Hand-over note after visiting the joint purchasing office of a group of electricity utilities

Their meter workshops seal small die-cast covers (45.6 x 33.6 mm, with a tab at one end) by hand with silicone, and the beads vary. They will tender for a benchtop dispensing robot with two tables, so that one is loaded while the other is worked. With our other orders, plan for 300 machines a year.

**Work**
- Travel: 500 mm across both tables, 300 mm along each, 100 mm in height.
- The needle turns with the path, one full turn.
- At least ten covers a load. Carriers are filled elsewhere and set down by hand without tools; one set the wrong way round must show at once.
- Each table carries 8 kg and the head 3 kg, at 500 mm/s across and along.
- Bead within 0.5 mm of its path.
- Staff teach new paths at the machine.

**Place**
- Bench space 900 wide, 800 deep and 1,000 mm high with the axes anywhere in their travel, leads and hoses apart. The benches take 80 kg.
- Indoor workshop, two shifts. Dripping silicone must not land on the guides.
- 230 V, with 400 W for drives and control; air at 4 to 6 bar.

**Supplies**
- These are tendered separately, so they must be open-market types: 300 ml cartridges, 47 mm across and 215 long with a 15 mm nipple, and Luer needles.

**Safety and upkeep**
- Emergency stop to ISO 13850. The head must not sink when power fails. The workshops add their own guards.
- Their fitters clean the glue path with hand tools, on the bench.

**Us**
- We build small automation from machined pieces and bought components. We have no moulding or casting of our own, and a few fitters assemble everything with hand tools.

The designer's answer:

**What the work asks of the axes**

1. *Moving masses.* I estimate 4.2 kg for a table with its fixture, 4.3 kg for the cross carriage and 4.1 kg for the vertical slide with its valve. With payload, a table drive moves 12.2 kg and the cross drive 11.4 kg. At 2.5 m/s², which reaches 500 mm/s in 50 mm, they need 31 N and 29 N, plus friction.

2. *Fixed bridge, moving tables.* A bridge travelling over fixed tables would move its own 11 kg as well: 22.4 kg x 2.5 = 56 N, nearly all of the 60 N that such a motor is rated for. It would also sweep over the table being loaded. So the bridge stands still, and each table runs under it on its own drive.

3. *Two tables inside 900 mm.* The tables stand 274 mm apart, which leaves 50 mm between fixture bases 224 wide. The columns bolt outside the 680 mm base, and the air box hangs on the left one: 809 mm in all. The fixtures sit 25 mm right of their tables, which brings them closer to the middle of the needle's range, 18 mm to the right.

**Fast across, safe in height**

4. *Belts for X and Y.* A 20-tooth pulley on a 3 mm pitch gives 60 mm a turn, so 500 mm/s is 500 rpm; a screw of 10 mm lead would need 3,000. Half of the stepper's 1.2 N m on a 9.55 mm radius gives about 60 N, twice what the acceleration takes. X and both Y axes share motor, idler fork, belt hanger and stops.

5. *A screw for Z.* Head and payload weigh 70 N. On the same belt that is 0.67 N m against a 1 N m brake. On a 12 x 10 ball screw it is 70 x 0.010 / 2π = 0.11 N m, so the power-off brake has nine times what it needs. The drive is rated at 300 N.

6. *Guides.* X has two 15 mm rails 64 mm apart. With the whole head taken at the needle, 161 mm ahead of their seat, 11.4 kg makes 18 N m, or 280 N on each rail's block. Each table runs on one 20 mm rail with two blocks; a second rail would have to be set parallel to it. Every rail lies against a milled edge, which sets it straight without gauges.

**A stiff bridge at little weight**

7. *Beam 110 x 110.* Its rear cell is 57 mm deep and takes the 56 mm motor. The upright walls alone, 8 and 4 mm thick, sag 0.008 mm under the head: 112 x 680³ / (48 x 70,000 x 1.33 million).

8. *Columns 30 x 110.* They are thin along X, so I check that way: 60 N moves the beam about 0.01 mm, with both ends taken as fixed. Four M8 hold each column to the base and two dowels locate it.

9. *Aluminium frame.* The same sections in steel weigh 2.9 times as much, and this machine already weighs up to 58 kg, with up to 19 kg of payload on top, against 80.

**Silicone where it belongs**

10. *A valve at the head.* Cutting only the cartridge's air lets the trapped pressure push on. A 20 mm air cylinder moves a balanced spool 5 mm instead. On closing, the 6 mm stem shuts the seal and rises 1.3 mm more, which draws 28.3 x 1.3 = 37 mm³ back from the needle.

11. *Only the needle turns.* Turning the whole valve would wind up its hose and tubes. A hollow spindle in two bearings turns under a fixed valve instead, driven 2:1 by a 0.45 N m closed-loop stepper. The price is a shut-off 194 mm above the needle's tip. What lies below it can cure, so the needle is capped and purged between shifts.

12. *Cartridge beside the valve.* The cartridge in its holder is 294 mm tall. On top of the valve's cylinder, with the head raised, it would reach 999 mm of the 1,000 allowed; beside the valve the top is 908. At 6 bar the lid holds 0.6 x π/4 x 45² = 950 N, on an M52 thread. A hand valve vents the cartridge before it is opened.

13. *Drips.* A 108 mm cover lies over each Y rail. The saddle's wings pass 1 mm below its skirts, and its ears rise 2 mm outside them to carry the table.

**Carriers that go in one way**

14. Twelve nests of 46 x 34 mm, in three columns of four, sit on a 200 x 290 plate. Posts lift them to 104 mm above the table; the needle's tip reaches from 64 to 164. The pallet drops between four bevelled corner guides with 0.075 mm of play a side. Turned round, it catches on an off-centre pin that stands 6.5 mm above the base, higher than the 6 mm guides, and sits visibly askew.

**Making, at 300 a year**

- Long members (rails, beds, covers, columns, beam, Z housing): 6063 profile, sawn and drilled. Screw ports and deck grooves come with the section; seats, datum edges and openings are milled.
- Plates and blocks: milled 6061, shaped mainly from two opposite faces, with edge holes added afterwards.
- Air box, flags and chain bracket: laser-cut steel, folded where needed. Tray: 5052 sheet, laser-cut and folded. Flat covers and deck panels: 5052 sheet.
- Valve, spindle and cartridge outlet: turned stainless 303, with a brass gland. Holder tube and caps: turned 6061.
- Fixtures: milled phenolic laminate, softer than the covers, on turned stainless posts.
- Bought: motors, rails, screw, belts, bearings, seals, cylinder, chain, drivers, supplies, teach pendant.

**Leads and hoses**

- Six cables and three air tubes climb the left end of the bridge and run through one drag chain to the Z housing. The X motor's cable climbs the right column.
- Board, drivers, supplies and both stop relays lie on the tray.

**Assembly**

1. Join side rails and cross members; add legs.
2. Build each Y bed complete and set it on its dowels.
3. Add columns and fascia.
4. Wire the tray on the bench and clamp it between legs and feet.
5. Fit the Y covers and tables.
6. Set the built beam on the columns.
7. Add the Z axis, then valve and holder.
8. Fit chain and air box; thread cables and tubes.
9. Slide in the deck panels and close them with the rear rail.
10. Fit the fixtures, home and purge.

For cleaning, two M4 screws release the spindle downward with its bearings, mounting plate and motor; neither bearing is pressed in. With the rear rail off, the deck slides out over the electrics. Only the second stop relay stays covered, by the right Y bed; to change it, the feet come off and the tray is taken down.

**Check against the brief**

- Travel 500, 300 and 100 mm, and one turn of the needle: met.
- Ten covers a load: met, twelve.
- Carriers without tools, wrong way shows: met.
- 8 kg and 3 kg at 500 mm/s: to be tested; the drives need 31 N plus friction and are rated at 60.
- Bead within 0.5 mm: to be tested. Pallet and nest play take 0.075 + 0.2 = 0.275 mm each way, or 0.39 mm diagonally, so axes and needle have 0.11. Belt stretch, motor lag and needle run-out must be summed against that before release; if they need more, the nests must fit closer. X, Y and Z have no encoders, so a lost step shows only at the next homing.
- Space: met, at 809 x 711 x 908 mm at the ends of travel.
- 80 kg: to be weighed. I estimate 52 to 58 kg. Full payloads on both tables and the head add 19 kg, which makes 71 to 77 kg. The tray is aluminium for this reason: in steel its 0.85 litres would weigh 0.85 x 5.15 = 4.4 kg more, and the most would be about 81 kg. It bends more easily than steel, so its sag under the supplies has to be tested.
- Drips: met for what falls from above. Covers and block wipers are the only seals, so fine dust can get in.
- Two shifts: life not shown. It has to be worked out for guides, belts, seals and drag chain from their makers' data.
- 230 V and 400 W: met at the supplies' output, 350 + 50 W; their own losses come on top at the mains, so the buyer has to say whether the 400 W count there.
- Air at 4 to 6 bar: met for the valve; how fast the silicone flows is to be tested. At 4 bar the cylinder still closes with 264 mm² x 0.4 = 106 N, against the drag of two 6 mm seals: roughly 2 x 0.6 x π x 6 x 5 x 0.5 = 57 N, with 6 bar on their full 5 mm and a friction of 0.5.
- Cartridge and Luer needles: met at the brief's sizes, 47 mm in sockets of 47.3 and the nipple in 15.3, with a Luer lock. The lid's plug needs a 45 mm bore, to be measured on the makes on offer.
- Teaching at the machine: to be tested. The pendant is there, but the motion board's software is still to be written.
- ISO 13850: to be tested by assessment. Two relays in series feed the motor supply, each held in by its own contact of the button. A single relay that had welded would leave the drives live and be found only at the restart; here the other one still cuts them. Neither closes again until the reset finds both open.
- Head holds without power: met, 1 N m against 0.11.
- Cleaning with hand tools: met; the cable tie round the valve is cut and replaced.
- 300 a year without moulds or castings of our own: met for the pieces, but ten profiles need an extruder's dies, still to be quoted. The sheet supplier must press in clinch nuts and earth studs, and the fitters' hours per machine have to be worked out.

design.py (build123d, millimetres) builds the pieces and their assembly, and ends with product, the parts list, where each made piece names the folder of its shop programs. Its other words: bodies: what moves as one, the first standing still; joins: how the copies of a body hold; joints: a tree, each at 0 in the pose drawn; stops: copies that meet at the end of a range; loops: pins that close a linkage; couples: gears, screws, belts and cables; cables: drawn only; order: each copy with the way it comes from, and how far; show: about six seconds of the product at work; carries: the load of its use; yearly: how many are made in a year; spec: the ratings, loads, sizes and flows of such a product; drives: what moves each axis; tools: tool points with their payload. Part 1 of 5:

FILE: design.py
"""Benchtop twin-table silicone dispensing robot: X 500, Y 2 x 300, Z 100, and a needle that turns."""
import math
from contextlib import contextmanager

from build123d import *


UP, DOWN, LEFT, RIGHT, FRONT, BACK = (0, 0, 1), (0, 0, -1), (-1, 0, 0), (1, 0, 0), (0, -1, 0), (0, 1, 0)
CUT = Mode.SUBTRACT

# Metric screws
PITCH = {2.5: 0.45, 3: 0.5, 4: 0.7, 5: 0.8, 6: 1, 8: 1.25}
CLEAR = {2.5: 2.9, 3: 3.4, 4: 4.5, 5: 5.5, 6: 6.6, 8: 9}
HEAD_BORE = {3: 6.5, 4: 8, 5: 9.5, 6: 11, 8: 14}
CAP_HEAD = {3: (5.5, 2.5), 4: (7, 3), 5: (8.5, 4), 6: (10, 5), 8: (13, 6)}  # ISO 4762: diameter, key
BUTTON_HEAD = {2.5: (4.7, 1.4, 1.5), 3: (5.7, 1.65, 2), 4: (7.6, 2.2, 2.5), 5: (9.5, 2.75, 3), 8: (14, 4.4, 5)}  # ISO 7380: diameter, height, key
CLINCH = {3: (4.2, 6.3, 1.5), 4: (5.4, 7.9, 2)}  # self-clinching nuts: hole, body, height
PIPE_D, PIPE_PITCH = 9.73, 0.907  # G1/8
DOWEL_FIT = 0.02  # a dowel's hole is reamed this much under size where it grips, and over size where it slips
PIN_D, PIN_L = 4, 10  # the dowels of bridge, Z axis and head
RING_FIT = 0.01  # a ball bearing's pressed outer ring is this tight
EDGE_BREAK = 0.3  # on the cut ends and counterbores of the frame's profiles
SERRATED_T = 0.7  # washers that bite through the frame's anodising

# Base frame
BASE_W, BASE_L, DECK_Z = 680, 620, 120
SIDE_W, SIDE_H, SIDE_WALL = 30, 57, 4
SIDE_X, FRAME_Z = (BASE_W - SIDE_W) / 2, DECK_Z - SIDE_H
SIDE_PORTS, SIDE_CELL = (15, 39), (21, 33)
DECK_T, DECK_SEAT_Z, DECK_L = 1.5, 116.4, BASE_L - 1
GROOVE_W, GROOVE_DEPTH, DECK_PLAY = 2.2, 4, 0.7  # the grooves that carry the deck
CROSS_L, CROSS_W, CROSS_H, CROSS_FLANGE, CROSS_WEB = BASE_W - 2 * SIDE_W, 40, 30, 4, 11
CROSS_YS, CROSS_PORT = (70, 310, 580), 12
REAR_D, REAR_WALL = 20, 3
FASCIA_FLAT, FASCIA_D, FASCIA_NOSE, FASCIA_WALL, FASCIA_END_T = 20, 65, 20, 3, 2
FASCIA_PORTS = ((-19, 50.5), (-60, 5))  # clear of a socket spanner on the buttons' nuts
FASCIA_EARTH = (215, -10, 46.5)
FASCIA_SLOPE = math.degrees(math.atan2(SIDE_H - FASCIA_NOSE, FASCIA_D - FASCIA_FLAT))
CORNER_W, CORNER_D, CORNER_H, CORNER_TAPS = 26, 20, 38, (-5, -15)
CORNER_Z = sum(SIDE_PORTS) / 2
BUTTON_XS, BUTTON_HOLE, STOP_X, STOP_HOLE = (-137, 149, 194, 284), 19, 239, 22

# Tray and electrics
TRAY_W, TRAY_L, TRAY_T, TRAY_Y, TRAY_Z = 668, 692, 1.5, 288, 20
TRAY_H, FLOOR_Z = FRAME_Z - TRAY_Z - 0.5, TRAY_Z + TRAY_T
PANEL_Z, SOCKET_X, ROCKER_X = 23, -263, 262
ROCKER_CUT, SOCKET_CUT, SOCKET_POSTS, JACK_POST = (30.2, 22.2), (20.5, 11.4), 25, 5  # D-sub, nine pins, IEC 60807-3: mated flanges lie 6.5 apart
INLET_X, INLET_CUT, INLET_SCREWS = 250, (27.5, 32), 40  # IEC 60320 C14
LEG_D, LEG_X, LEG_YS, LEG_STUD, FOOT_STUD = 18, 318, (30, 548), 11, 23
LEG_NECK, LEG_FLATS = (6.2, 2), (16, (28, 38))  # the stud's relief; the spanner's flats
# Board, drivers, first relay, fan and the supplies' terminals lie under the three deck panels, which slide out once the rear rail is off. The second relay lies under the right bed.
DRIVERS = {"R": (-245, 200, -90), "Z": (-245, 430, -90), "Y1": (-60, 410, 90), "Y2": (60, 410, -90), "X": (245, 450, 90)}  # x, y and turn
DRIVER_SCREWS = 110
MOTOR_SUPPLY, LOGIC_SUPPLY = (115, 215, 30), (82, 99, 30)
MOTOR_SUPPLY_AT, LOGIC_SUPPLY_AT = (250, 150), (250, 315)
MOTOR_SUPPLY_TAPS, LOGIC_SUPPLY_TAPS = ((-25, 25), (-75, 75)), ((-31, 31), (-37, 37))
RELAY_AT, RELAY_2_AT, RELAY_SCREWS = (48, 268), (126, 150), 46  # in series, one for each contact of the stop button
STRIPS, STRIP_SCREWS, STRIP_POLES, STRIP_ROW = {"+36 V": (-28, 258), "0 V": (-28, 281)}, 70, (6, 9.5), 5  # one strip for each side of the motor supply
MAINS_X, MAINS_CLIPS = 180, (90, 230, 450)  # the mains cores' way along the floor
FAN_AT, FAN_SCREWS = (0, 520), 50
EARTH_STUDS, BOND_XS, DECK_STUD_Y = ((262, 535), (165, -25)), (-222, 30, 282), 605  # earth points on tray, rear cross member and deck panels
VENTS, VENT_PITCH, VENT_Y = 16, 10, 190
BOARD_W, BOARD_L, BOARD_T, BOARD_HOLE_D, BOARD_AT, BOARD_LIFT = 150, 100, 1.6, 3.2, (0, 170), 8
BOARD_HOLES = ((-70, -45), (-70, 45), (70, -45), (70, 45), (-11, 33), (7, -22))
BOARD_PLUGS = {  # the middle of each socket on the motion board
    **{f"{axis} driver": (-48 + 22 * k, 43) for k, axis in enumerate(("R", "Z", "Y1", "Y2", "X"))},
    **{f"{axis} home": (-66, 28 - 14 * k) for k, axis in enumerate(("R", "Z", "X", "Y1", "Y2"))},
    **{name: (-28 + 14 * k, -43) for k, name in enumerate(("left start", "purge", "reset", "right start", "stop"))},
    **{name: (67, 28 - 13 * k) for k, name in enumerate(("solenoid", "brake", "relay"))},
    "relay check": (40, -43), "second relay": (54, -43), "fan": (67, -9), "pendant": (-50, -43), "supply": (66, -20)}

# Bought drive parts
RAILS = {  # width, height, screw, counterbore's depth; block's height, width, length, hole pitches along and across, thread's depth
    15: dict(w=15, h=15, screw=4, sink=5.3, top=28, wide=34, long=61, along=26, across=26, deep=5),
    20: dict(w=20, h=17.5, screw=5, sink=8.5, top=30, wide=44, long=77, along=36, across=32, deep=6)}
RAIL_PITCH, SEAT_T = 60, 8
DATUM = 3  # height and width of the milled edge that each rail is pushed against
MOTOR_S, MOTOR_L, MOTOR_HOLES, MOTOR_PILOT, MOTOR_FLANGE, MOTOR_LEAD = 56.4, 56, 47.14, 38.1, 5, 36  # NEMA 23
BRAKE_D, BRAKE_L, BRAKE_LEAD = 56, 32, 66  # on the Z motor's rear end
BELT_PITCH, BELT_TEETH, BELT_W, BELT_Z = 3, 20, 15, 14.25  # HTD 3M; tensioned to 33 N a span, within the motor's side load of 75 N at 20
TOOTH = {3: dict(land=0.38, back=0.8, deep=1.1, root=1.0, tip=0.5), 2: dict(land=0.25, back=0.4, deep=0.7, root=0.6, tip=0.3)}
BELT_R = BELT_PITCH * BELT_TEETH / (2 * math.pi)

# Pieces that the three belt axes share
FORK_NOSE, FORK_THROAT, FORK_TAIL, FORK_W, FORK_H, FORK_GAP = 7, 13, 27, 24, 32, 19.8  # the idler and its shims have 0.3 of end play
FORK_SLOT, IDLER_PIN, IDLER_PIN_L = (20, 7.5), 5, 28
HANGER_L, HANGER_BACK, HANGER_LOW, HANGER_TOP, HANGER_TAPS = 39, 6, 1, 28, (7, 1)
GRIP_T, GRIP_X, GRIP_ZS = 2, 15, (4.2, 24.3)
STOP_T, STOP_W, STOP_H, STOP_SCREWS, STOP_SINK, BUFFER_Z, BUFFER_L, BUFFER_STUD = 12, 28, 40, 8, 26, 32, 8, 6
OVERRUN, BUFFER_GAP = 2, 0.5
FLAG_L, FLAG_FOOT, FLAG_H, FLAG_T, FLAG_HOLES = 16, 10, 12, 1, (4.2, 6.5)
SENSOR_SCREWS, LEAD_WAY = 10, 10

# Y axes
Y_X, Y_STROKE, TABLE_YS = 137, 300, (350, 368)
NEEDLE_Y = 335
BED_Z = FRAME_Z + CROSS_H + SEAT_T
BED_W, BED_IN, BED_WALL, BED_H, BED_SCREWS, BED_DOWEL = 136, 50, 3, 27, 62, -22
Y_RAIL_L, Y_BLOCKS, Y_BELT_X, Y_MOTOR_Y, Y_CENTRES = 470, 40, 35, 527, 480
Y_FLAG, Y_DATUM = (-37, -60), -RAILS[20]["w"] / 2
Y_SENSOR_Y = NEEDLE_Y - Y_STROKE / 2 + Y_FLAG[1]
Y_LEAD_Y = Y_SENSOR_Y + 16
COVER_W, COVER_H, COVER_T, COVER_SKIRT, COVER_PORT = 108, 26, 2, 9.5, (50.5, 5)
COVER_Z = DECK_Z + COVER_H
SUPPORT_W, SUPPORT_T, SUPPORT_SCREWS, SUPPORT_SINK = 92, 16, 18, 25
SUPPORT_H, END_SCREWS = COVER_Z - COVER_T - BED_Z, (41, 5)
SADDLE_L, SADDLE_W, SADDLE_H, SADDLE_EAR, SADDLE_WING, SADDLE_BACK, SADDLE_SEAT = 160, 132, 25, 10, 6.5, (90, 12), 2
SADDLE_Z = BED_Z + HANGER_TOP
Y_STOPS = (Y_STROKE + SADDLE_L + STOP_T) / 2 + BUFFER_L + OVERRUN + BUFFER_GAP
TABLE_W, TABLE_L, TABLE_T, TABLE_GRID, TABLE_SCREWS = 170, 220, 10, 25, (61, 60)
TABLE_Z = SADDLE_Z + SADDLE_H

# Fixtures
FIXTURE_X, FIXTURE_Z = 25, TABLE_Z + TABLE_T
TRAY_PLATE, NOTCH, SIDE_NOTCH = (224, 314, 8), (72, 52, 14), (104, 84, 14)
FIXTURE_SCREWS, FIXTURE_DOWELS = (50, 75), (-12.5, 87.5)
GUIDE_W, GUIDE_LEG, GUIDE_T, GUIDE_SCREWS = 12, 25, 6, ((7, -16), (-16, 7))  # the corner guides, from the pallet's corner
PALLET_PLAY, LEAD_ANGLE, GUIDE_LEAD, PALLET_LEAD = 0.075, 30, 3, 1.5  # play a side; the lead-ins' angle from the upright, and their heights
KEY_PIN, KEY_HOLE = (60, 100), 11  # a pallet that is turned round stands on this pin, clear of its guides
NEST_W, NEST_L, NEST_R, LOWER_T, NEST_T = 200, 290, 8, 6, 8
POST_D, POST_L, POSTS, NEST_EYES = 6, 82, (86, 124), (91, 135)
NESTS, NEST_PITCH, NEST, NEST_X, NEST_DEPTH = (3, 4), (64, 61), (46, 34), -3.5, 3
WINDOW, WINDOW_Y, FINGER, FINGER_DEPTH = (39, 17), 5, (20, 18), 4

# Bridge
COLUMN_W, COLUMN_D, COLUMN_Y, COLUMN_TOP, COLUMN_WALL = 30, 110, 510, 486, 4
COLUMN_X, COLUMN_L = (BASE_W + COLUMN_W) / 2, COLUMN_TOP - FRAME_Z
COLUMN_PORT, COLUMN_BOLTS, COLUMN_DOWELS, COLUMN_PIN_X, CABLE_WAY = (3, 36), 22, 46, -7, 22
BUSH_PLAY = 0.5  # the cable bush seats in the column and passes freely through the side rail, so that only the dowels locate them
BEAM_Y, BEAM_Z, BEAM_H = 496, 530, 110
BEAM_FRONT, BEAM_BACK = COLUMN_Y - COLUMN_D / 2 - BEAM_Y, COLUMN_Y + COLUMN_D / 2 - BEAM_Y
BEAM_TOP, BEAM_ROOF, BEAM_WALL, BEAM_CHIN = BEAM_Z + BEAM_H / 2, 5, 4, 13
BEAM_PORTS, BEAM_PINS, BEAM_EXIT = ((13, 60), (-35, 43)), (SEAT_T / 2, (-34, 34)), (-326, 32)
END_H, END_POCKET, END_SINK = BEAM_TOP - COLUMN_TOP, (22, (7, 29), 60), 45
X_STROKE, X_RAIL_L, X_RAILS, X_BELT_Z, X_MOTOR_X, X_CENTRES = 500, 580, 32, 3, 308, 618
X_DATUM_L, X_DATUMS = 560, [side * X_RAILS - RAILS[15]["w"] / 2 for side in (-1, 1)]
HEAD_X = -X_STROKE / 2
X_COVER_H, X_COVER_T, X_COVER_Z, X_COVER_SCREWS = 78, 3, 531, (364, (510, 541))
LID_XS, LID_Z, LID_T = (268, 350), 20, 1.5
CARRIAGE_W, CARRIAGE_H, CARRIAGE_T, LUG_L, LUG_H, LUG_OUT, LUG_SCREWS = 100, 98, 8, 26, 8, 19, (38, 45)
CARRIAGE_NOTCH, CARRIAGE_NOTCH_R = (10, 36), 8.5  # passes the idler's fork while the left buffer gives
CARRIAGE_Y = BEAM_Y - RAILS[15]["top"]
X_STOPS = (X_STROKE + CARRIAGE_W + STOP_T) / 2 + BUFFER_L + OVERRUN + BUFFER_GAP
X_FLAG, X_SENSOR_X, X_LEAD_X, X_LEAD_Z = -41, -295, -312, -20

# Drag chain
LINK_P, LINK_W, LINK_H, LINK_BEND, LINK_STOP = 18.5, 45, 20, 22.5, 32
CHAIN_Y, CHAIN_START, CHAIN_END, LYING_LINKS, ROLLING_LINKS = 521, -288, 18, 18, 24
CHAIN_SCREWS, CHAIN_PAD = (-4, 4), 0.5

# Z axis: x from the housing's middle, y from its back, z from its lower end
Z_W, Z_D, Z_L, Z_WALL, Z_LOW, Z_CAP_T, Z_COVER_W, Z_COVER_T = 96, 69, 341, 3, 375, 8, 70, 2  # the lower end lies behind the Z plate
Z_Y, Z_TOP = CARRIAGE_Y - LUG_OUT, Z_LOW + Z_L + Z_CAP_T
Z_RANGE = (-25, 75)
Z_CAP_SCREWS, Z_COVER_SCREWS, Z_CAP_TAIL, Z_CABLE, Z_CABLE_WAY = 36, 14, 48, (-31, -24), 16
Z_RAIL_X, Z_RAIL_Z, Z_RAIL_L, Z_BLOCKS = -20, 121, 230, 31
Z_DATUM = Z_RAIL_X - RAILS[15]["w"] / 2
SCREW_X, SCREW_Y, SCREW_LEAD, NUT_D, NUT_HOLES = 14, -37, 10, 22, 11.3
NUT_FLOAT = 0.6  # the nut finds its own place in the bracket, and is tightened at the top of the stroke
Z_MOTOR_Z, Z_MOTOR_T, Z_MOTOR_TAPS, Z_MOTOR_PINS = 241.5, 10, 9, 18
BEARING_Z, BEARING_W, BEARING_H, BEARING_LIP, BEARING_TAPS, BEARING_PINS, RETAINER_T, RETAINER_SCREWS = 183, 31, 19.9, 6, 4.5, 11.5, 2, 11.5  # the bearings stand 0.1 proud
Z_BUFFER, Z_SENSOR = (-8, -42), (31, 164)
SLIDER_Z, SLIDER_L, SLIDER_W, SLIDER_D, SLIDER_BRIDGE, SLIDER_RIB, SLIDER_EDGE, SLIDER_SINK = 95.5, 124, 88, 31, 9, (8, 38), -2, 30.2
SLIDER_Y = -SEAT_T - RAILS[15]["top"]
BRACKET_Z, BRACKET_T, BRACKET_XS, BRACKET_D, BRACKET_TAPS = -32, 20, (-15.5, 29), 42, (16.5, -5.5)
Z_FLAG_Y, Z_FLAG_H = 7, 19  # the flag enters its sensor end on, and its foot stays clear while the buffer gives
CHAIN_BRACKET, CHAIN_BRACKET_T, CHAIN_BRACKET_SCREWS = ((-14, 21), (30, 97)), 3, ((-6, 12), 40)
AIR_COCK_AT, AIR_COCK_SCREWS = (33, -24), 7
LOOM_CLIP_AT, LOOM_CLIP_TURN, LOOM_CLIP_SCREW, LOOM_D = (-44, -55), 30, 13, 11

# Head: x from the housing's middle, y from the Z plate's face, z from the bench
PLATE_W, PLATE_T, PLATE_ZS, PLATE_SCREWS, PLATE_SCREW_Z = 94, 10, (355, 560), (40, 31), 496.5
PLATE_PIN_Z = 450
PLATE_Y = Z_Y + SLIDER_Y - SLIDER_RIB[1] - PLATE_T
HOLDER_PLATE, HOLDER_PLATE_T, HOLDER_SCREWS = ((-102, 0), (535, 641)), 10, ((-41, -11), 545)
HOLDER_X, HOLDER_Y, HOLDER_Z = -57, -51, 584
CLAMP_T, CLAMP_XS, CLAMP_FRONT, CLAMP_TAPS, PINCH_X, PINCH_Y, CLAMP_PLAY = 14, (-37, 39), -39, 22, 34, -14, 0.15
CLAMP_Z = HOLDER_PLATE[1][1] - CLAMP_T
TUBE_D, TUBE_BORE, TUBE_L, TUBE_PITCH, TUBE_THREADS = 52, 47.5, 193, 1.5, (15, 13)  # the cartridge stands 12 out of the tube, under the cap, for the fingers
CAP_D, CAP_H, CAP_FLOOR, CAP_HOLE = 58, 32, 6, 22
CARTRIDGE_D, CARTRIDGE_BORE, CARTRIDGE_L, NIPPLE_D = 47, 45, 215, 15  # 300 ml sealant cartridge, whose nipple's thread isn't used
ADAPTER_L, ADAPTER_CONE, ADAPTER_TIP, FLANGE_T = 51, 18, 14, 2
WHEEL_D, WHEEL_T, WHEEL_THREAD = 32, 5, 10
VALVE_X, VALVE_Y = 18, NEEDLE_Y - PLATE_Y
VALVE_D, VALVE_L, VALVE_SPIGOT, VALVE_NECK, INLET_Z = 22, 126, (18, 12), (16, 7.5), 522
VALVE_BORE, VALVE_OUTLET, VALVE_SEAT, STEM_D, VALVE_STROKE = 12, 8.5, 4, 6, 5
ROD_D, ROD_OUT = 8, 5.5  # a bore 20 compact cylinder's rod, and how far it stands out when drawn in
LINK_TURN = math.degrees(math.atan2(VALVE_Y - HOLDER_Y, VALVE_X - HOLDER_X))
CYLINDER_S, CYLINDER_L, CYLINDER_HOLES, CYLINDER_PLATE_T, CYLINDER_PORTS = 35, 56, 25.5, 8, (44, 28)
BLOCK_W, BLOCK_Z, BLOCK_H = 26, 390, 50
BLOCK_TAPS, BLOCK_PINS, BLOCK_FOOT, BLOCK_SET = (16, 38), ((0, 6), (8, 45)), (8, 22), 45
SPACER_L, INNER_SPACER = 17.5, (8.1, 10)
WAVE_WASHER, WAVES, WAVE_GAP, WAVE_BITE = (12, 15.8, 0.25), 3, 0.5, 0.2  # for bearings 16 across; 1.3 high when free, and drawn into ring and shoulder
SPINDLE_SHIM_T, SLINGER_T = 1, 0.5
UPPER_BEARING = 5 + SPACER_L
BEARINGS_TOP = UPPER_BEARING + 5 + WAVE_GAP
DRAIN_D, DRAIN_ZS, DRAIN_Y, LAND_D, WEB_BORE = 14, (29, 36), -3, 7, 7.3  # the room under the seal and its window; the seal's land, and the web that backs the seal
VALVE_Z = BLOCK_Z + BLOCK_H
ROTARY_T, ROTARY_CENTRES, ROTARY_BELT_Z, ROTARY_TEETH, ROTARY_SENSOR = 8, 44.5, -17.25, (20, 40), 19
SMALL_S, SMALL_L, SMALL_HOLES, SMALL_PILOT = 42, 70, 31, 22  # NEMA 17
SENSOR_D, SENSOR_PITCH = 5, 0.5  # the inductive sensor's barrel has the ISO fine thread M5 x 0.5
ROTARY_TAKE_UP = 3  # the motor slides to tension its belt
SPINDLE_D, SPINDLE_BORE, SPINDLE_LOW, SPINDLE_SEAT, SPINDLE_TOP = 13, 4.2, 90, 29, 45
VANE_T, VANE_SCREWS = 1, 9

# Air box: x to the rear, y up, z from its outer wall toward the column
BOX_D, BOX_H, BOX_W, BOX_T, BOX_Y, BOX_Z = 90, 195, 66.5, 1.5, 515, 487.5
GAUGE_Y, BLANK_Y, REGULATOR_Y, DIAL_Z = 47, 0, -50, 34
BOX_OUTLETS, BOX_GROMMET = ((-15, 18), (28, 22), (28, 44)), (-15, 45)
BOX_INLET_Y, SOLENOID_AT, SOLENOID_SCREWS = -78, (13, 20), (9, (-8, 8))
BOX_POSTS = ((510, 405), (510, 470), (528, 560))  # y and z on the machine

# Pendant
PENDANT_AT, PENDANT_TURN, PENDANT_H, PENDANT_SEAM, PENDANT_FEET = (-287, 42), -8, 33, 17, 8
PENDANT_OUTLINE = ((39, 0), (37, 78), (53, 108), (50, 194))


def both(half, about=0):
    return (about - half, about + half)


def row(count, pitch, about=0):
    return tuple(about + (k - (count - 1) / 2) * pitch for k in range(count))


def spots(xs, ys, zs, way=UP):
    """Places on a face that looks along way: one for each x, y and z."""
    xs, ys, zs = (v if isinstance(v, (tuple, list)) else (v,) for v in (xs, ys, zs))
    across = BACK if way in (LEFT, RIGHT) else RIGHT
    return [Plane((x, y, z), across, way).location for x in xs for y in ys for z in zs]


def on(frame, places):
    return [frame * place for place in places]


def block(xs, ys, zs, mode=Mode.ADD):
    with Locations((sum(xs) / 2, sum(ys) / 2, sum(zs) / 2)):
        Box(*(abs(high - low) for low, high in (xs, ys, zs)), mode=mode)


def patch(xs, ys, mode=Mode.ADD, radius=0):
    width, height = abs(xs[1] - xs[0]), abs(ys[1] - ys[0])
    with Locations((sum(xs) / 2, sum(ys) / 2)):
        RectangleRounded(width, height, radius, mode=mode) if radius else Rectangle(width, height, mode=mode)


def discs(points, d, mode=Mode.ADD):
    with Locations(*points):
        Circle(d / 2, mode=mode)


def outline(*points, mode=Mode.ADD):
    area = sum(a[0] * b[1] - a[1] * b[0] for a, b in zip(points, points[1:] + points[:1]))
    Polygon(*(points if area > 0 else points[::-1]), align=None, mode=mode)


def boss(places, d, height):
    with Locations(*places):
        Cylinder(d / 2, height, align=(Align.CENTER, Align.CENTER, Align.MIN))


def drill(places, d, depth):
    with Locations(*places):
        Cylinder(d / 2, depth, align=(Align.CENTER, Align.CENTER, Align.MAX), mode=CUT)


tap = drill  # threads are drawn plain, at their major diameter


def counterbore(places, screw, depth, sink):
    drill(places, CLEAR[screw], depth)
    drill(places, HEAD_BORE[screw], sink)


def seat(places, d, depth, lead=0.3):
    """A bore with a lead-in chamfer."""
    drill(places, d, depth)
    with Locations(*places):
        Cone(d / 2, d / 2 + lead, lead, align=(Align.CENTER, Align.CENTER, Align.MAX), mode=CUT)


def pin_seats(places):
    """Reamed holes that grip half a dowel."""
    drill(places, PIN_D - DOWEL_FIT, PIN_L / 2 + 1)


def pin_holes(places):
    """Reamed holes that slip over the other half."""
    drill(places, PIN_D + DOWEL_FIT, PIN_L / 2 + 1)


def hexagon(flats, low, high, mode=Mode.ADD, plane=Plane.XY):
    with BuildSketch(plane.offset(low)) as face:
        RegularPolygon(flats / 2, 6, major_radius=False)
    extrude(face.sketch, high - low, mode=mode)


def turned(*points, mode=Mode.ADD):
    """Revolves an outline of (diameter, z) about the z axis."""
    with BuildSketch(Plane.XZ) as half:
        outline(*[(d / 2, z) for d, z in points])
    revolve(half.sketch, Axis.Z, mode=mode)


def pan(width, length, height, t):
    """A sheet with its four sides folded up at a radius of one thickness; the corners are relieved and left open."""
    for plane, span, run in ((Plane.XZ, width, length), (Plane.YZ, length, width)):
        with BuildSketch(plane) as channel:
            patch(both(span / 2), (0, 2 * height), radius=2 * t)
            patch(both(span / 2 - t), (t, 2 * height), CUT, radius=t)
            patch(both(span), (height, 3 * height), CUT)
        extrude(channel.sketch, run / 2 - 2.5 * t, both=True)
        with BuildSketch(plane) as walls:
            for side in (-1, 1):
                patch((side * span / 2, side * (span / 2 - t)), (2.5 * t, height))
        extrude(walls.sketch, run / 2 - 1.2 * t, both=True)


def rail_holes(length, about=0):
    return row(int((length - 20) // RAIL_PITCH) + 1, RAIL_PITCH, about)


def motor_mount(face, thickness):
    """Pilot recess, way for the pulley and four tapped holes for a NEMA 23 flange."""
    drill([face], MOTOR_PILOT + 0.1, 2)
    drill([face], 24, thickness)
    tap(on(face, spots(both(MOTOR_HOLES / 2), both(MOTOR_HOLES / 2), 0)), 4, thickness)


def on_slope(xs):
    return [Pos(x, -(FASCIA_FLAT + FASCIA_D) / 2, (SIDE_H + FASCIA_NOSE) / 2) * Rot(FASCIA_SLOPE, 0, 0) for x in xs]


# ---------------------------------------------------------------- base

def side_rail_section(side):
    half, groove = SIDE_W / 2, DECK_SEAT_Z - FRAME_Z
    with BuildSketch() as section:
        patch(both(half), (0, SIDE_H), radius=0.6)
        patch(both(half - SIDE_WALL), SIDE_CELL, CUT, radius=1)  # the column's bolts pass through solid metal above and below it
        discs([(0, z) for z in SIDE_PORTS], 6 - PITCH[6], CUT)
        patch(both(4), (SIDE_H - 3, SIDE_H), CUT)  # T-slot
        patch(both(7), (SIDE_H - 6.5, SIDE_H - 2), CUT, radius=0.6)
        patch((-side * half, -side * (half - GROOVE_DEPTH)), (groove, groove + GROOVE_W), CUT)
    return section.sketch


def side_rail(side):
    out, face = (RIGHT if side > 0 else LEFT), side * SIDE_W / 2
    with BuildPart() as rail:
        with BuildSketch(Plane.XZ):
            add(side_rail_section(side))
        extrude(amount=-BASE_L)
        tap(spots(0, 0, SIDE_PORTS, FRONT) + spots(0, BASE_L, SIDE_PORTS, BACK), 6, 16)
        for y in CROSS_YS:
            counterbore(spots(face, both(CROSS_PORT, y), CROSS_H / 2, out), 6, SIDE_W, SIDE_W - SIDE_WALL)
        drill(spots(face, both(COLUMN_BOLTS, COLUMN_Y), SIDE_PORTS, out), CLEAR[8], SIDE_W)
        drill(spots(face, both(COLUMN_DOWELS, COLUMN_Y), CORNER_Z, out), 6 - DOWEL_FIT, SIDE_WALL)
        drill(spots(face, COLUMN_Y, CORNER_Z, out), CABLE_WAY + BUSH_PLAY, SIDE_W)
        tap(spots(side * (LEG_X - SIDE_X), LEG_YS, 0, DOWN), 8, LEG_STUD + 4)
    return rail.part


def make_left_side_rail():
    return side_rail(-1)


def make_right_side_rail():
    return side_rail(1)


def cross_member_section():
    with BuildSketch() as section:
        patch(both(CROSS_W / 2), (0, CROSS_H), radius=1)
        for side in (-1, 1):
            for zs in zip(both(CROSS_WEB / 2, CROSS_H / 2), (CROSS_FLANGE, CROSS_H - CROSS_FLANGE)):
                patch((side * CROSS_WEB / 2, side * CROSS_W), zs, CUT, radius=1.5)
        discs([(y, CROSS_H / 2) for y in both(CROSS_PORT)], 6 - PITCH[6], CUT)
    return section.sketch


def make_cross_member():
    with BuildPart() as member:
        with BuildSketch(Plane.YZ):
            add(cross_member_section())
        extrude(amount=CROSS_L / 2, both=True)
        for x, way in zip(both(CROSS_L / 2), (LEFT, RIGHT)):
            tap(spots(x, both(CROSS_PORT), CROSS_H / 2, way), 6, 16)
        tap(spots(both(BED_SCREWS, -Y_X) + both(BED_SCREWS, Y_X), 0, CROSS_H), 5, 12)
        tap(spots(BOND_XS, 0, CROSS_H), 4, 10)
        drill(spots(both(Y_X, BED_DOWEL), 0, CROSS_H), 6 - DOWEL_FIT, 9)
        tap(spots(0, 0, 0, DOWN), 8, LEG_STUD + 4)
    return member.part


def rear_rail_section():
    with BuildSketch() as section:
        patch((0, REAR_D), (0, SIDE_H), radius=1)
        patch((REAR_WALL, REAR_D - REAR_WALL), (REAR_WALL, SIDE_H - REAR_WALL), CUT, radius=1)
    return section.sketch


def make_rear_rail():
    with BuildPart() as rail:
        with BuildSketch(Plane.YZ):
            add(rear_rail_section())
        extrude(amount=BASE_W / 2, both=True)
        counterbore(spots(both(SIDE_X), REAR_D, SIDE_PORTS, BACK), 6, REAR_D, REAR_D - REAR_WALL)
    return rail.part


def fascia_outline():
    with BuildSketch() as face:
        outline((0, 0), (0, SIDE_H), (-FASCIA_FLAT, SIDE_H), (-FASCIA_D, FASCIA_NOSE), (-FASCIA_D, 0))
        fillet(face.vertices().filter_by(lambda v: v.X < 0), 3.5)
    return face.sketch


def fascia_section():
    with BuildSketch() as section:
        add(fascia_outline())
        offset(amount=-FASCIA_WALL, mode=CUT)
        patch((-52, 0), (0, 30), CUT)
        patch((-10, 0), (0, SIDE_H - 7), CUT)
        discs(FASCIA_PORTS, 8)
        patch((FASCIA_PORTS[0][0], FASCIA_EARTH[1] + 4.5), (FASCIA_EARTH[2], SIDE_H - 1))  # land for the earth screw
        discs(FASCIA_PORTS, 4 - PITCH[4], CUT)
    return section.sketch


def make_fascia():
    half = BASE_W / 2 - FASCIA_END_T
    with BuildPart() as fascia:
        with BuildSketch(Plane.YZ):
            add(fascia_section())
        extrude(amount=half, both=True)
        for y, z in FASCIA_PORTS:
            tap(spots(-half, y, z, LEFT) + spots(half, y, z, RIGHT), 4, 12)
        tap(spots(*FASCIA_EARTH, DOWN), 4, 8)
        drill(on_slope(BUTTON_XS), BUTTON_HOLE + 0.2, FASCIA_WALL + 0.5)
        drill(on_slope([STOP_X]), STOP_HOLE + 0.3, FASCIA_WALL + 0.5)
    return fascia.part


def make_fascia_end():
    with BuildPart() as plate:
        with BuildSketch():
            add(fascia_outline())
            discs([*FASCIA_PORTS, *[(y, CORNER_Z) for y in CORNER_TAPS]], CLEAR[4], CUT)
        extrude(amount=FASCIA_END_T)
    return plate.part


def make_corner_block():
    with BuildPart() as corner:
        block(both(CORNER_W / 2), (-CORNER_D, 0), both(CORNER_H / 2))
        counterbore(spots(0, -CORNER_D, [z - CORNER_Z for z in SIDE_PORTS], FRONT), 6, CORNER_D, 10)
        tap(spots(CORNER_W / 2, CORNER_TAPS, 0, RIGHT), 4, CORNER_W)
    return corner.part


LEG_SPOTS = [(x, y) for x in both(LEG_X) for y in LEG_YS] + [(0, CROSS_YS[1])]
EAR_SPOTS = [(x, y) for x, middle, _ in DRIVERS.values() for y in both(DRIVER_SCREWS / 2, middle)]
EAR_SPOTS += [(x, y) for (middle, y), span in ((RELAY_AT, RELAY_SCREWS), (RELAY_2_AT, RELAY_SCREWS), *[(at, STRIP_SCREWS) for at in STRIPS.values()]) for x in both(span / 2, middle)]
CLIP_SPOTS = [(MAINS_X - LOOM_CLIP_SCREW, y) for y in MAINS_CLIPS]
FAN_SPOTS = [(x, y) for x in both(FAN_SCREWS / 2, FAN_AT[0]) for y in both(FAN_SCREWS / 2, FAN_AT[1])]
BOARD_SPOTS = [(BOARD_AT[0] - y, BOARD_AT[1] + x) for x, y in BOARD_HOLES]  # the board lies lengthwise between the beds


def make_tray():
    floor = Pos(0, -TRAY_Y, TRAY_T)
    with BuildPart() as tray:
        pan(TRAY_W, TRAY_L, TRAY_H, TRAY_T)
        drill([floor * Pos(p) for p in LEG_SPOTS], CLEAR[8], TRAY_T)
        drill([floor * Pos(p) for p in EAR_SPOTS + FAN_SPOTS + CLIP_SPOTS], CLINCH[4][0], TRAY_T)
        drill([floor * Pos(p) for p in BOARD_SPOTS], CLINCH[3][0], TRAY_T)
        drill([floor * Pos(p) for p in EARTH_STUDS], 4, TRAY_T)
        drill(on(floor * Pos(MOTOR_SUPPLY_AT), spots(*MOTOR_SUPPLY_TAPS, 0)), CLEAR[4], TRAY_T)
        drill(on(floor * Pos(LOGIC_SUPPLY_AT), spots(*LOGIC_SUPPLY_TAPS, 0)), CLEAR[3], TRAY_T)
        with BuildSketch():  # the fan's grille
            for y in row(7, 7):
                with Locations((FAN_AT[0], FAN_AT[1] - TRAY_Y + y)):
                    SlotOverall(round(2 * math.sqrt(27 ** 2 - y ** 2)), 4)
        extrude(amount=TRAY_T, mode=CUT)
        with BuildSketch(Plane.YZ):  # vents in both sides
            with Locations(*[(y, PANEL_Z) for y in row(VENTS, VENT_PITCH, VENT_Y - TRAY_Y)]):
                SlotOverall(22, 4, rotation=90)
        extrude(amount=TRAY_W, both=True, mode=CUT)
        with BuildSketch(Plane.XZ):
            patch(both(ROCKER_CUT[0] / 2, ROCKER_X), both(ROCKER_CUT[1] / 2, PANEL_Z))
            patch(both(SOCKET_CUT[0] / 2, SOCKET_X), both(SOCKET_CUT[1] / 2, PANEL_Z), radius=2)
            discs([(x, PANEL_Z) for x in both(SOCKET_POSTS / 2, SOCKET_X)], 3.2)
        extrude(amount=TRAY_L, mode=CUT)
        with BuildSketch(Plane.XZ):
            patch(both(INLET_CUT[0] / 2, INLET_X), both(INLET_CUT[1] / 2, PANEL_Z))
            discs([(x, PANEL_Z) for x in both(INLET_SCREWS / 2, INLET_X)], CLEAR[3])
        extrude(amount=-TRAY_L, mode=CUT)
    return tray.part


LEG_L = FRAME_Z - FLOOR_Z


def make_leg():
    (neck, relief), (flats, zs) = LEG_NECK, LEG_FLATS
    with BuildPart() as leg:
        turned((0, 0), (LEG_D - 1, 0), (LEG_D, 0.5), (LEG_D, LEG_L - 0.5), (LEG_D - 1, LEG_L), (neck, LEG_L), (neck, LEG_L + relief), (8, LEG_L + relief),
               (8, LEG_L + LEG_STUD - 0.9), (neck, LEG_L + LEG_STUD), (0, LEG_L + LEG_STUD))
        for side in (-1, 1):
            block(both(LEG_D), (side * flats / 2, side * LEG_D), zs, CUT)
        tap(spots(0, 0, 0, DOWN), 8, FOOT_STUD + 3)
    return leg.part


BED_OUT = BED_IN + BED_WALL
SIDE_DECK = (Y_X + BED_OUT + DECK_PLAY, CROSS_L / 2 + GROOVE_DEPTH - DECK_PLAY)


def deck(width):
    with BuildPart() as panel:
        with BuildSketch():
            RectangleRounded(width, DECK_L, 1)
            discs([(0, DECK_STUD_Y - BASE_L / 2)], 4, CUT)  # for the flush earth stud
        extrude(amount=DECK_T)
    return panel.part


def make_side_deck():
    return deck(SIDE_DECK[1] - SIDE_DECK[0])


def make_middle_deck():
    return deck(2 * (Y_X - BED_OUT - DECK_PLAY))


# ---------------------------------------------------------------- belt drives: x along the belt, z up from the rail's seat

def make_idler_fork():
    with BuildPart() as fork:
        block((-FORK_NOSE, FORK_TAIL), both(FORK_W / 2), (0, FORK_H))
        with BuildSketch(Plane.XZ):
            patch((-2 * FORK_NOSE, FORK_THROAT), both(FORK_GAP / 2, BELT_Z))
        extrude(amount=FORK_W, both=True, mode=CUT)
        with BuildSketch():
            with Locations(*[(FORK_SLOT[0], y) for y in both(FORK_SLOT[1])]):
                SlotOverall(8, CLEAR[4])
        extrude(amount=FORK_H, mode=CUT)
        drill(spots(0, 0, 0, DOWN), IDLER_PIN + DOWEL_FIT, IDLER_PIN_L + 0.5)  # the pin slips in from below, and the seat shuts it in
        drill(spots(0, 0, 0, DOWN), CLEAR[3], FORK_H)  # to push it out
        tap(spots(FORK_TAIL, 0, BELT_Z, RIGHT), 4, FORK_TAIL - FORK_THROAT)
    return fork.part


HANGER_FACE, GRIP_FACE = BELT_R - TOOTH[BELT_PITCH]["land"], BELT_R + TOOTH[BELT_PITCH]["back"]
HANGER_GROOVES, HANGER_GROOVE = row(14, BELT_PITCH), (2, 1.2)


def make_belt_hanger():
    with BuildPart() as hanger:
        with BuildSketch(Plane.XY.offset(HANGER_LOW)):
            patch(both(HANGER_L / 2), (-HANGER_BACK, HANGER_FACE))
            for x in HANGER_GROOVES:  # one for each tooth of the belt
                patch(both(HANGER_GROOVE[0] / 2, x), both(HANGER_GROOVE[1], HANGER_FACE), CUT)
        extrude(amount=HANGER_TOP - HANGER_LOW)
        tap(spots(both(HANGER_TAPS[0]), HANGER_TAPS[1], HANGER_TOP), 4, 12)
        tap(spots(both(GRIP_X), -HANGER_BACK, GRIP_ZS, FRONT), 3, HANGER_BACK + HANGER_FACE)
    return hanger.part


def make_belt_clamp():
    with BuildPart() as plate:
        with BuildSketch():
            patch(both(HANGER_L / 2), (HANGER_LOW, HANGER_TOP - 0.5), radius=1)
            discs([(x, z) for x in both(GRIP_X) for z in GRIP_ZS], CLEAR[3], CUT)
        extrude(amount=GRIP_T)
    return plate.part


def make_stop_block():
    with BuildPart() as stop:
        block(both(STOP_T / 2), both(STOP_W / 2), (0, STOP_H))
        counterbore(spots(0, both(STOP_SCREWS), STOP_H), 4, STOP_H, STOP_SINK)
        tap(spots(STOP_T / 2, 0, BUFFER_Z, RIGHT), 4, STOP_T)
    return stop.part


def make_home_flag(height=FLAG_H):
    with BuildPart() as flag:
        with BuildSketch(Plane.YZ):
            patch((-FLAG_T / 2, 2 * FLAG_FOOT), (0, 2 * height), radius=2 * FLAG_T)
            patch((FLAG_T / 2, 3 * FLAG_FOOT), (FLAG_T, 3 * height), CUT, radius=FLAG_T)
            patch((-FLAG_T, FLAG_FOOT), (0, height), Mode.INTERSECT)
        extrude(amount=FLAG_L / 2, both=True)
        drill(spots(both(FLAG_HOLES[0]), FLAG_HOLES[1], FLAG_T), CLEAR[3], FLAG_T)
    return flag.part


# ---------------------------------------------------------------- Y axes

def y_bed_section():
    ledge = DECK_SEAT_Z - BED_Z
    with BuildSketch() as section:
        patch((0, BED_W / 2), (-SEAT_T, 0))
        patch((BED_IN, BED_OUT), (-1, BED_H), radius=0.6)
        patch((BED_IN, BED_OUT + GROOVE_DEPTH), (ledge - 2, ledge))
        patch((BED_IN, BED_OUT + 3), (ledge + GROOVE_W, ledge + GROOVE_W + 2))
        mirror(about=Plane.YZ)
        patch((Y_DATUM - DATUM, Y_DATUM), (-1, DATUM))
    return section.sketch


def make_y_bed():
    with BuildPart() as bed:
        with BuildSketch(Plane.XZ):
            add(y_bed_section())
        extrude(amount=-BASE_L)
        for ys in zip((0, BASE_L), both(Y_RAIL_L / 2, NEEDLE_Y)):  # the datum edge ends with the rail
            block((Y_DATUM - DATUM, Y_DATUM), ys, (0, DATUM), CUT)
        drill(spots(both(BED_SCREWS), CROSS_YS, 0), CLEAR[5], SEAT_T)
        drill(spots(BED_DOWEL, CROSS_YS[::2], 0), 6 + DOWEL_FIT, SEAT_T)
        tap(spots(0, rail_holes(Y_RAIL_L, NEEDLE_Y), 0), 5, SEAT_T)
        tap(spots(both(SUPPORT_SCREWS), (SUPPORT_T / 2, BASE_L - SUPPORT_T / 2), 0), 5, SEAT_T)
        tap(spots(both(STOP_SCREWS), both(Y_STOPS, NEEDLE_Y), 0), 4, SEAT_T)
        tap(spots(both(FORK_SLOT[1], Y_BELT_X), Y_MOTOR_Y - Y_CENTRES - FORK_SLOT[0], 0), 4, SEAT_T)
        tap(spots(both(SENSOR_SCREWS, Y_FLAG[0]), Y_SENSOR_Y, 0), 3, SEAT_T)
        drill(spots(Y_FLAG[0], Y_LEAD_Y, 0), LEAD_WAY, SEAT_T)
        motor_mount(spots(Y_BELT_X, Y_MOTOR_Y, -SEAT_T, DOWN)[0], SEAT_T)
    return bed.part


def make_cover_support():
    with BuildPart() as support:
        block(both(SUPPORT_W / 2), both(SUPPORT_T / 2), (0, SUPPORT_H))
        counterbore(spots(both(SUPPORT_SCREWS), 0, SUPPORT_H), 5, SUPPORT_H, SUPPORT_SINK)
        tap(spots(both(END_SCREWS[0]), -SUPPORT_T / 2, DECK_Z + END_SCREWS[1] - BED_Z, FRONT), 4, SUPPORT_T)
        counterbore(spots(Y_BELT_X, -SUPPORT_T / 2, BELT_Z, FRONT), 4, SUPPORT_T, 5)  # for the belt's jack screw
    return support.part


def y_cover_section():
    port = (COVER_PORT[0], -COVER_PORT[1])
    with BuildSketch() as section:
        patch((0, COVER_W / 2), (-COVER_SKIRT, 0))
        fillet(section.vertices().group_by(Axis.X)[-1], 0.8)
        patch((0, COVER_W / 2 - COVER_T), (-COVER_SKIRT, -COVER_T), CUT)
        patch((port[0] - 3.2, COVER_W / 2 - 0.5), (port[1] - 3.2, -0.5), radius=1.2)
        discs([port], 3 - PITCH[3], CUT)
        patch((port[0] - 4, port[0]), both(0.65, port[1]), CUT)
        mirror(about=Plane.YZ)
    return section.sketch


def make_y_cover():
    with BuildPart() as cover:
        with BuildSketch(Plane.XZ):
            add(y_cover_section())
        extrude(amount=-BASE_L)
        for y, way in ((0, FRONT), (BASE_L, BACK)):
            tap(spots(both(COVER_PORT[0]), y, -COVER_PORT[1], way), 3, 10)
    return cover.part


def make_cover_end():
    with BuildPart() as plate:
        with BuildSketch():
            patch(both(COVER_W / 2), (0.3, COVER_H), radius=1)
            discs([(x, COVER_H - COVER_PORT[1]) for x in both(COVER_PORT[0])], CLEAR[3], CUT)
            discs([(x, END_SCREWS[1]) for x in both(END_SCREWS[0])], CLEAR[4], CUT)
        extrude(amount=COVER_T)
    return plate.part


def block_holes(size, blocks):
    """Where the screws of two blocks lie along their rail."""
    return both(RAILS[size]["along"] / 2, -blocks) + both(RAILS[size]["along"] / 2, blocks)


def saddle_section():
    with BuildSketch() as section:
        patch((0, SADDLE_W / 2), (0, SADDLE_WING))
        patch((0, SADDLE_BACK[0] / 2), (0, SADDLE_BACK[1]))
        patch((SADDLE_W / 2 - SADDLE_EAR, SADDLE_W / 2), (0, SADDLE_H))
        mirror(about=Plane.YZ)
    return section.sketch


Y_FLAG_AT = Plane((*Y_FLAG, 0), BACK, DOWN).location
FLAG_SCREWS = spots(both(FLAG_HOLES[0]), FLAG_HOLES[1], 0)


def make_saddle():
    with BuildPart() as saddle:
        with BuildSketch(Plane.XZ):
            add(saddle_section())
        extrude(amount=SADDLE_L / 2, both=True)
        block(both(RAILS[20]["wide"] / 2 + 0.1), both(SADDLE_L), (0, SADDLE_SEAT), CUT)
        counterbore(spots(both(RAILS[20]["across"] / 2), block_holes(20, Y_BLOCKS), SADDLE_BACK[1]), 5, SADDLE_BACK[1], 5.2)
        counterbore(spots(Y_BELT_X + HANGER_TAPS[1], both(HANGER_TAPS[0]), SADDLE_BACK[1]), 4, SADDLE_BACK[1], 4.2)
        tap(spots(both(TABLE_SCREWS[0]), both(TABLE_SCREWS[1]), SADDLE_H), 5, 16)
        tap(on(Y_FLAG_AT, FLAG_SCREWS), 3, SADDLE_BACK[1])
    return saddle.part


def make_table():
    with BuildPart() as table:
        with BuildSketch():
            RectangleRounded(TABLE_W, TABLE_L, 5)
        extrude(amount=TABLE_T)
        tap(spots(row(7, TABLE_GRID), row(9, TABLE_GRID), TABLE_T), 5, TABLE_T)
        counterbore(spots(both(TABLE_SCREWS[0]), both(TABLE_SCREWS[1]), TABLE_T), 5, TABLE_T, 5.5)
        drill(spots(FIXTURE_X + FIXTURE_DOWELS[0], both(FIXTURE_DOWELS[1]), TABLE_T), 6 - DOWEL_FIT, TABLE_T)
    return table.part


# ---------------------------------------------------------------- fixtures

PALLET_CORNERS = [Pos(u * NEST_W / 2, v * NEST_L / 2, 0) * Rot(0, 0, 90 * k) for k, (u, v) in enumerate(((1, 1), (-1, 1), (-1, -1), (1, -1)))]


def make_fixture_base():
    width, length, thick = TRAY_PLATE
    with BuildPart() as base:
        with BuildSketch() as plan:
            Rectangle(width, length)
            for (mouth, floor, deep), reach, turn in ((NOTCH, length / 2, 90), (SIDE_NOTCH, width / 2, 0)):  # finger notches
                with PolarLocations(reach, 2, turn):
                    outline((0, -mouth / 2), (0, mouth / 2), (-deep, floor / 2), (-deep, -floor / 2), mode=CUT)
            fillet(plan.vertices().filter_by(lambda v: abs(v.X) + abs(v.Y) < (width + length) / 2 - 1), 6.5)
            fillet(plan.vertices().filter_by(lambda v: abs(v.X) + abs(v.Y) > (width + length) / 2 - 1), 4)
        extrude(amount=thick)
        counterbore(spots(both(FIXTURE_SCREWS[0]), both(FIXTURE_SCREWS[1]), thick), 5, thick, 5.2)
        drill(spots(FIXTURE_DOWELS[0], both(FIXTURE_DOWELS[1]), thick), 6.05, thick)
        drill(spots(*KEY_PIN, thick), 5, thick)
        tap([corner * Pos(x, y, thick) for corner in PALLET_CORNERS for x, y in GUIDE_SCREWS], 3, thick)
    return base.part


def make_corner_guide():
    with BuildPart() as guide:
        with BuildSketch():
            patch((-GUIDE_LEG, GUIDE_W), (-GUIDE_LEG, GUIDE_W), radius=4)
        extrude(amount=GUIDE_T)
        with BuildSketch(Plane.XY.offset(GUIDE_T - GUIDE_LEAD)) as room:
            patch((-2 * GUIDE_LEG, PALLET_PLAY), (-2 * GUIDE_LEG, PALLET_PLAY), radius=NEST_R - 1)
        extrude(amount=-GUIDE_T, mode=CUT)
        extrude(room.sketch, GUIDE_T, taper=-LEAD_ANGLE, mode=CUT)
        counterbore([Pos(x, y, GUIDE_T) for x, y in GUIDE_SCREWS], 3, GUIDE_T, 3.2)
    return guide.part


LEAD_SLOPE = math.tan(math.radians(LEAD_ANGLE))

def make_lower_plate():
    with BuildPart() as plate:
        with BuildSketch():
            RectangleRounded(NEST_W, NEST_L, NEST_R)
        extrude(amount=LOWER_T)
        underside = plate.faces().sort_by(Axis.Z)[0]
        chamfer(underside.edges(), PALLET_LEAD * LEAD_SLOPE, PALLET_LEAD, reference=underside)
        counterbore(spots(both(POSTS[0]), both(POSTS[1]), 0, DOWN), 3, LOWER_T, 3.2)
        drill(spots(both(NEST_EYES[0]), both(NEST_EYES[1]), LOWER_T), 5, LOWER_T)
        drill(spots(*KEY_PIN, LOWER_T), KEY_HOLE, LOWER_T)
    return plate.part


def nest_outline():
    with BuildSketch(mode=Mode.PRIVATE) as nest:
        patch(both(NEST[0] / 2, NEST_X), both(NEST[1] / 2))
        patch((0, NEST[0] / 2 - NEST_X), (-NEST[1] / 2, -2))  # room for the work's tab
        fillet(nest.vertices(), 2.5)
    return nest.sketch


def finger_outline():
    with BuildSketch(mode=Mode.PRIVATE) as pocket:
        RectangleRounded(*FINGER, 2.5)
    return pocket.sketch


def make_nest_plate():
    with BuildPart() as plate:
        with BuildSketch():
            RectangleRounded(NEST_W, NEST_L, NEST_R)
            with GridLocations(*NEST_PITCH, *NESTS):
                patch(both(WINDOW[0] / 2, NEST_X), both(WINDOW[1] / 2, WINDOW_Y), CUT, radius=3.5)
        extrude(amount=NEST_T)
        for pocket, rows, depth in ((nest_outline(), NESTS[1], NEST_DEPTH), (finger_outline(), NESTS[1] + 1, FINGER_DEPTH)):
            with BuildSketch(Plane.XY.offset(NEST_T)):
                with GridLocations(*NEST_PITCH, NESTS[0], rows):
                    add(pocket)
            extrude(amount=-depth, mode=CUT)
        counterbore(spots(both(POSTS[0]), both(POSTS[1]), NEST_T), 3, NEST_T, 5.2)
        tap(spots(both(NEST_EYES[0]), both(NEST_EYES[1]), NEST_T), 5, NEST_T)
    return plate.part


def make_fixture_post():
    with BuildPart() as post:
        boss([Pos()], POST_D, POST_L)
        chamfer(post.edges().filter_by(GeomType.CIRCLE), 0.3)
        tap(spots(0, 0, POST_L) + spots(0, 0, 0, DOWN), 3, 9)
    return post.part


# ---------------------------------------------------------------- bridge

def column_section():
    inner, web = both(COLUMN_W / 2 - COLUMN_WALL), COLUMN_PORT[1]
    with BuildSketch() as section:
        RectangleRounded(COLUMN_W, COLUMN_D, 1.5)
        patch(inner, both(web - 1.5), CUT, radius=1)
        for side in (-1, 1):
            patch(inner, (side * (web + 1.5), side * (COLUMN_D / 2 - COLUMN_WALL)), CUT, radius=1)
        discs([(COLUMN_PORT[0], y) for y in both(web)], 10.5)
        discs([(COLUMN_PIN_X, y) for y in both(web)], 10)
        discs([(COLUMN_PORT[0], y) for y in both(web)], 6 - PITCH[6], CUT)
        with GridLocations(COLUMN_W, 2 * web, 2, 2):  # two grooves in each wide face
            Rectangle(2.4, 2.5, mode=CUT)
        with GridLocations(4.5, COLUMN_D, 5, 2):  # flutes in the narrow faces
            Rectangle(1.2, 0.8, mode=CUT)
    return section.sketch


def make_column():
    with BuildPart() as column:
        extrude(column_section(), COLUMN_L)
        tap(spots(COLUMN_PORT[0], both(COLUMN_PORT[1]), COLUMN_L), 6, 16)
        pin_seats(spots(COLUMN_PIN_X, both(COLUMN_PORT[1]), COLUMN_L))
        counterbore(spots(COLUMN_W / 2, both(COLUMN_BOLTS), SIDE_PORTS, RIGHT), 8, COLUMN_W, COLUMN_W - COLUMN_WALL)
        drill(spots(-COLUMN_W / 2, both(COLUMN_DOWELS), CORNER_Z, LEFT), 6 + DOWEL_FIT, COLUMN_WALL)
        drill(spots(-COLUMN_W / 2, 0, CORNER_Z, LEFT), CABLE_WAY, COLUMN_WALL)
        tap(spots(COLUMN_W / 2, 0, [z - FRAME_Z for _, z in BOX_POSTS[:2]], RIGHT), 4, COLUMN_WALL)
    return column.part


def end_block(side):
    out, face = (RIGHT if side > 0 else LEFT), side * COLUMN_W / 2
    y, z = BEAM_Y - COLUMN_Y, BEAM_Z - COLUMN_TOP
    with BuildPart() as end:
        block(both(COLUMN_W / 2), both(COLUMN_D / 2), (0, END_H))
        with BuildSketch(Plane.YZ.offset(-face)):  # the cables' way from column to beam
            patch(END_POCKET[1], both(END_POCKET[2]), radius=7)
        extrude(amount=side * END_POCKET[0], mode=CUT)
        counterbore(spots(side * COLUMN_PORT[0], both(COLUMN_PORT[1]), END_H), 6, END_H, END_SINK)
        counterbore(spots(face, [y + v for v in BEAM_PORTS[0]], [z + v for v in BEAM_PORTS[1]], out), 6, COLUMN_W, 7)
        pin_holes(spots(side * COLUMN_PIN_X, both(COLUMN_PORT[1]), 0, DOWN))
        pin_holes(spots(-face, y + BEAM_PINS[0], [z + v for v in BEAM_PINS[1]], (-side, 0, 0)))
        tap(spots(side * (X_COVER_SCREWS[0] - COLUMN_X), -COLUMN_D / 2, [v - COLUMN_TOP for v in X_COVER_SCREWS[1]], FRONT), 3, 9)
        if side < 0:
            counterbore(spots(face, y - BELT_Z, z + X_BELT_Z, out), 4, COLUMN_W, 5)  # for the belt's jack screw
            tap(spots(face, BOX_POSTS[2][0] - COLUMN_Y, BOX_POSTS[2][1] - COLUMN_TOP, out), 4, 10)
        else:
            tap(spots(LID_XS[1] - COLUMN_X, COLUMN_D / 2, both(LID_Z, z + X_BELT_Z), BACK), 3, 8)
    return end.part


def make_left_end_block():
    return end_block(-1)


def make_right_end_block():
    return end_block(1)


def beam_section():
    half = BEAM_H / 2
    ports = [(y, z) for y in BEAM_PORTS[0] for z in BEAM_PORTS[1]]
    with BuildSketch() as section:
        patch((BEAM_FRONT, BEAM_BACK), both(half), radius=1.5)
        patch((BEAM_FRONT, 0), (BEAM_WALL - half, half - BEAM_ROOF), CUT)
        patch((BEAM_FRONT, -BEAM_CHIN), (-half, 0), CUT)
        patch((SEAT_T, BEAM_BACK - BEAM_WALL), both(half - BEAM_WALL), CUT, radius=1)
        for y, wall in zip(BEAM_PORTS[0], (-1, 1)):
            patch((y - wall * 5.5, y + wall * 8), both(5.5, BEAM_PORTS[1][0]), radius=2.5)
            patch((y - wall * 5.5, y + wall * 8), (BEAM_PORTS[1][1] - 5.5, half - 1), radius=2.5)
        discs(ports, 6 - PITCH[6], CUT)
        for z in X_DATUMS:
            patch((-DATUM, 1), (z - DATUM, z))
        for y in (-26, -14, 8, 18, 50):  # flutes in the top
            patch(both(0.75, y), both(0.5, half), CUT)
    return section.sketch


MOTOR_WINDOW = 30


def make_beam():
    with BuildPart() as beam:
        with BuildSketch(Plane.YZ):
            add(beam_section())
        extrude(amount=BASE_W / 2, both=True)
        with BuildSketch(Plane.XZ.offset(-BEAM_BACK)):  # the motor's way in
            patch((X_MOTOR_X - MOTOR_WINDOW - 1, BASE_W), both(MOTOR_WINDOW, X_BELT_Z), radius=6)
        extrude(amount=BEAM_WALL, mode=CUT)
        tap(spots(-BASE_W / 2, *BEAM_PORTS, LEFT) + spots(BASE_W / 2, *BEAM_PORTS, RIGHT), 6, 16)
        pin_seats(spots(-BASE_W / 2, *BEAM_PINS, LEFT) + spots(BASE_W / 2, *BEAM_PINS, RIGHT))
        for xs in zip(both(BASE_W / 2), both(X_DATUM_L / 2)):  # the datum edges end short of stops and sensor
            for z in X_DATUMS:
                block(xs, (-DATUM, 0), (z - DATUM, z), CUT)
        tap(spots(rail_holes(X_RAIL_L), 0, both(X_RAILS), FRONT), 4, 13)
        tap(spots(both(X_STOPS), 0, both(STOP_SCREWS, X_RAILS), FRONT), 4, SEAT_T)
        tap(spots(X_MOTOR_X - X_CENTRES - FORK_SLOT[0], 0, both(FORK_SLOT[1], X_BELT_Z), FRONT), 4, SEAT_T)
        tap(spots(X_SENSOR_X, 0, both(SENSOR_SCREWS, -X_RAILS), FRONT), 3, SEAT_T)
        drill(spots(X_LEAD_X, 0, X_LEAD_Z, FRONT), LEAD_WAY, SEAT_T)
        drill(spots(*BEAM_EXIT, BEAM_H / 2), CABLE_WAY, BEAM_WALL)
        tap(spots(CHAIN_START + LINK_P / 2, [CHAIN_Y - BEAM_Y + y for y in CHAIN_SCREWS], BEAM_H / 2), 3, BEAM_WALL)
        tap(spots(LID_XS[0], BEAM_BACK, both(LID_Z, X_BELT_Z), BACK), 3, BEAM_WALL)
        motor_mount(spots(X_MOTOR_X, SEAT_T, X_BELT_Z, BACK)[0], SEAT_T)
    return beam.part


def make_beam_cover():
    with BuildPart() as cover:
        with BuildSketch():
            RectangleRounded(BASE_W + 2 * COLUMN_W, X_COVER_H, 1.5)
            discs([(x, z - X_COVER_Z) for x in both(X_COVER_SCREWS[0]) for z in X_COVER_SCREWS[1]], CLEAR[3], CUT)
        extrude(amount=X_COVER_T)
    return cover.part


def make_motor_lid():
    half = (LID_XS[1] - LID_XS[0]) / 2
    with BuildPart() as lid:
        with BuildSketch():
            RectangleRounded(2 * half + 12, 2 * MOTOR_WINDOW + 10, 3)
            discs([(x, z) for x in both(half) for z in both(LID_Z)], CLEAR[3], CUT)
            with GridLocations(9, 0, 6, 1):
                SlotOverall(44, 3, rotation=90, mode=CUT)
        extrude(amount=LID_T)
    return lid.part


X_FLAG_AT = spots(X_FLAG, 0, -X_RAILS, BACK)[0]
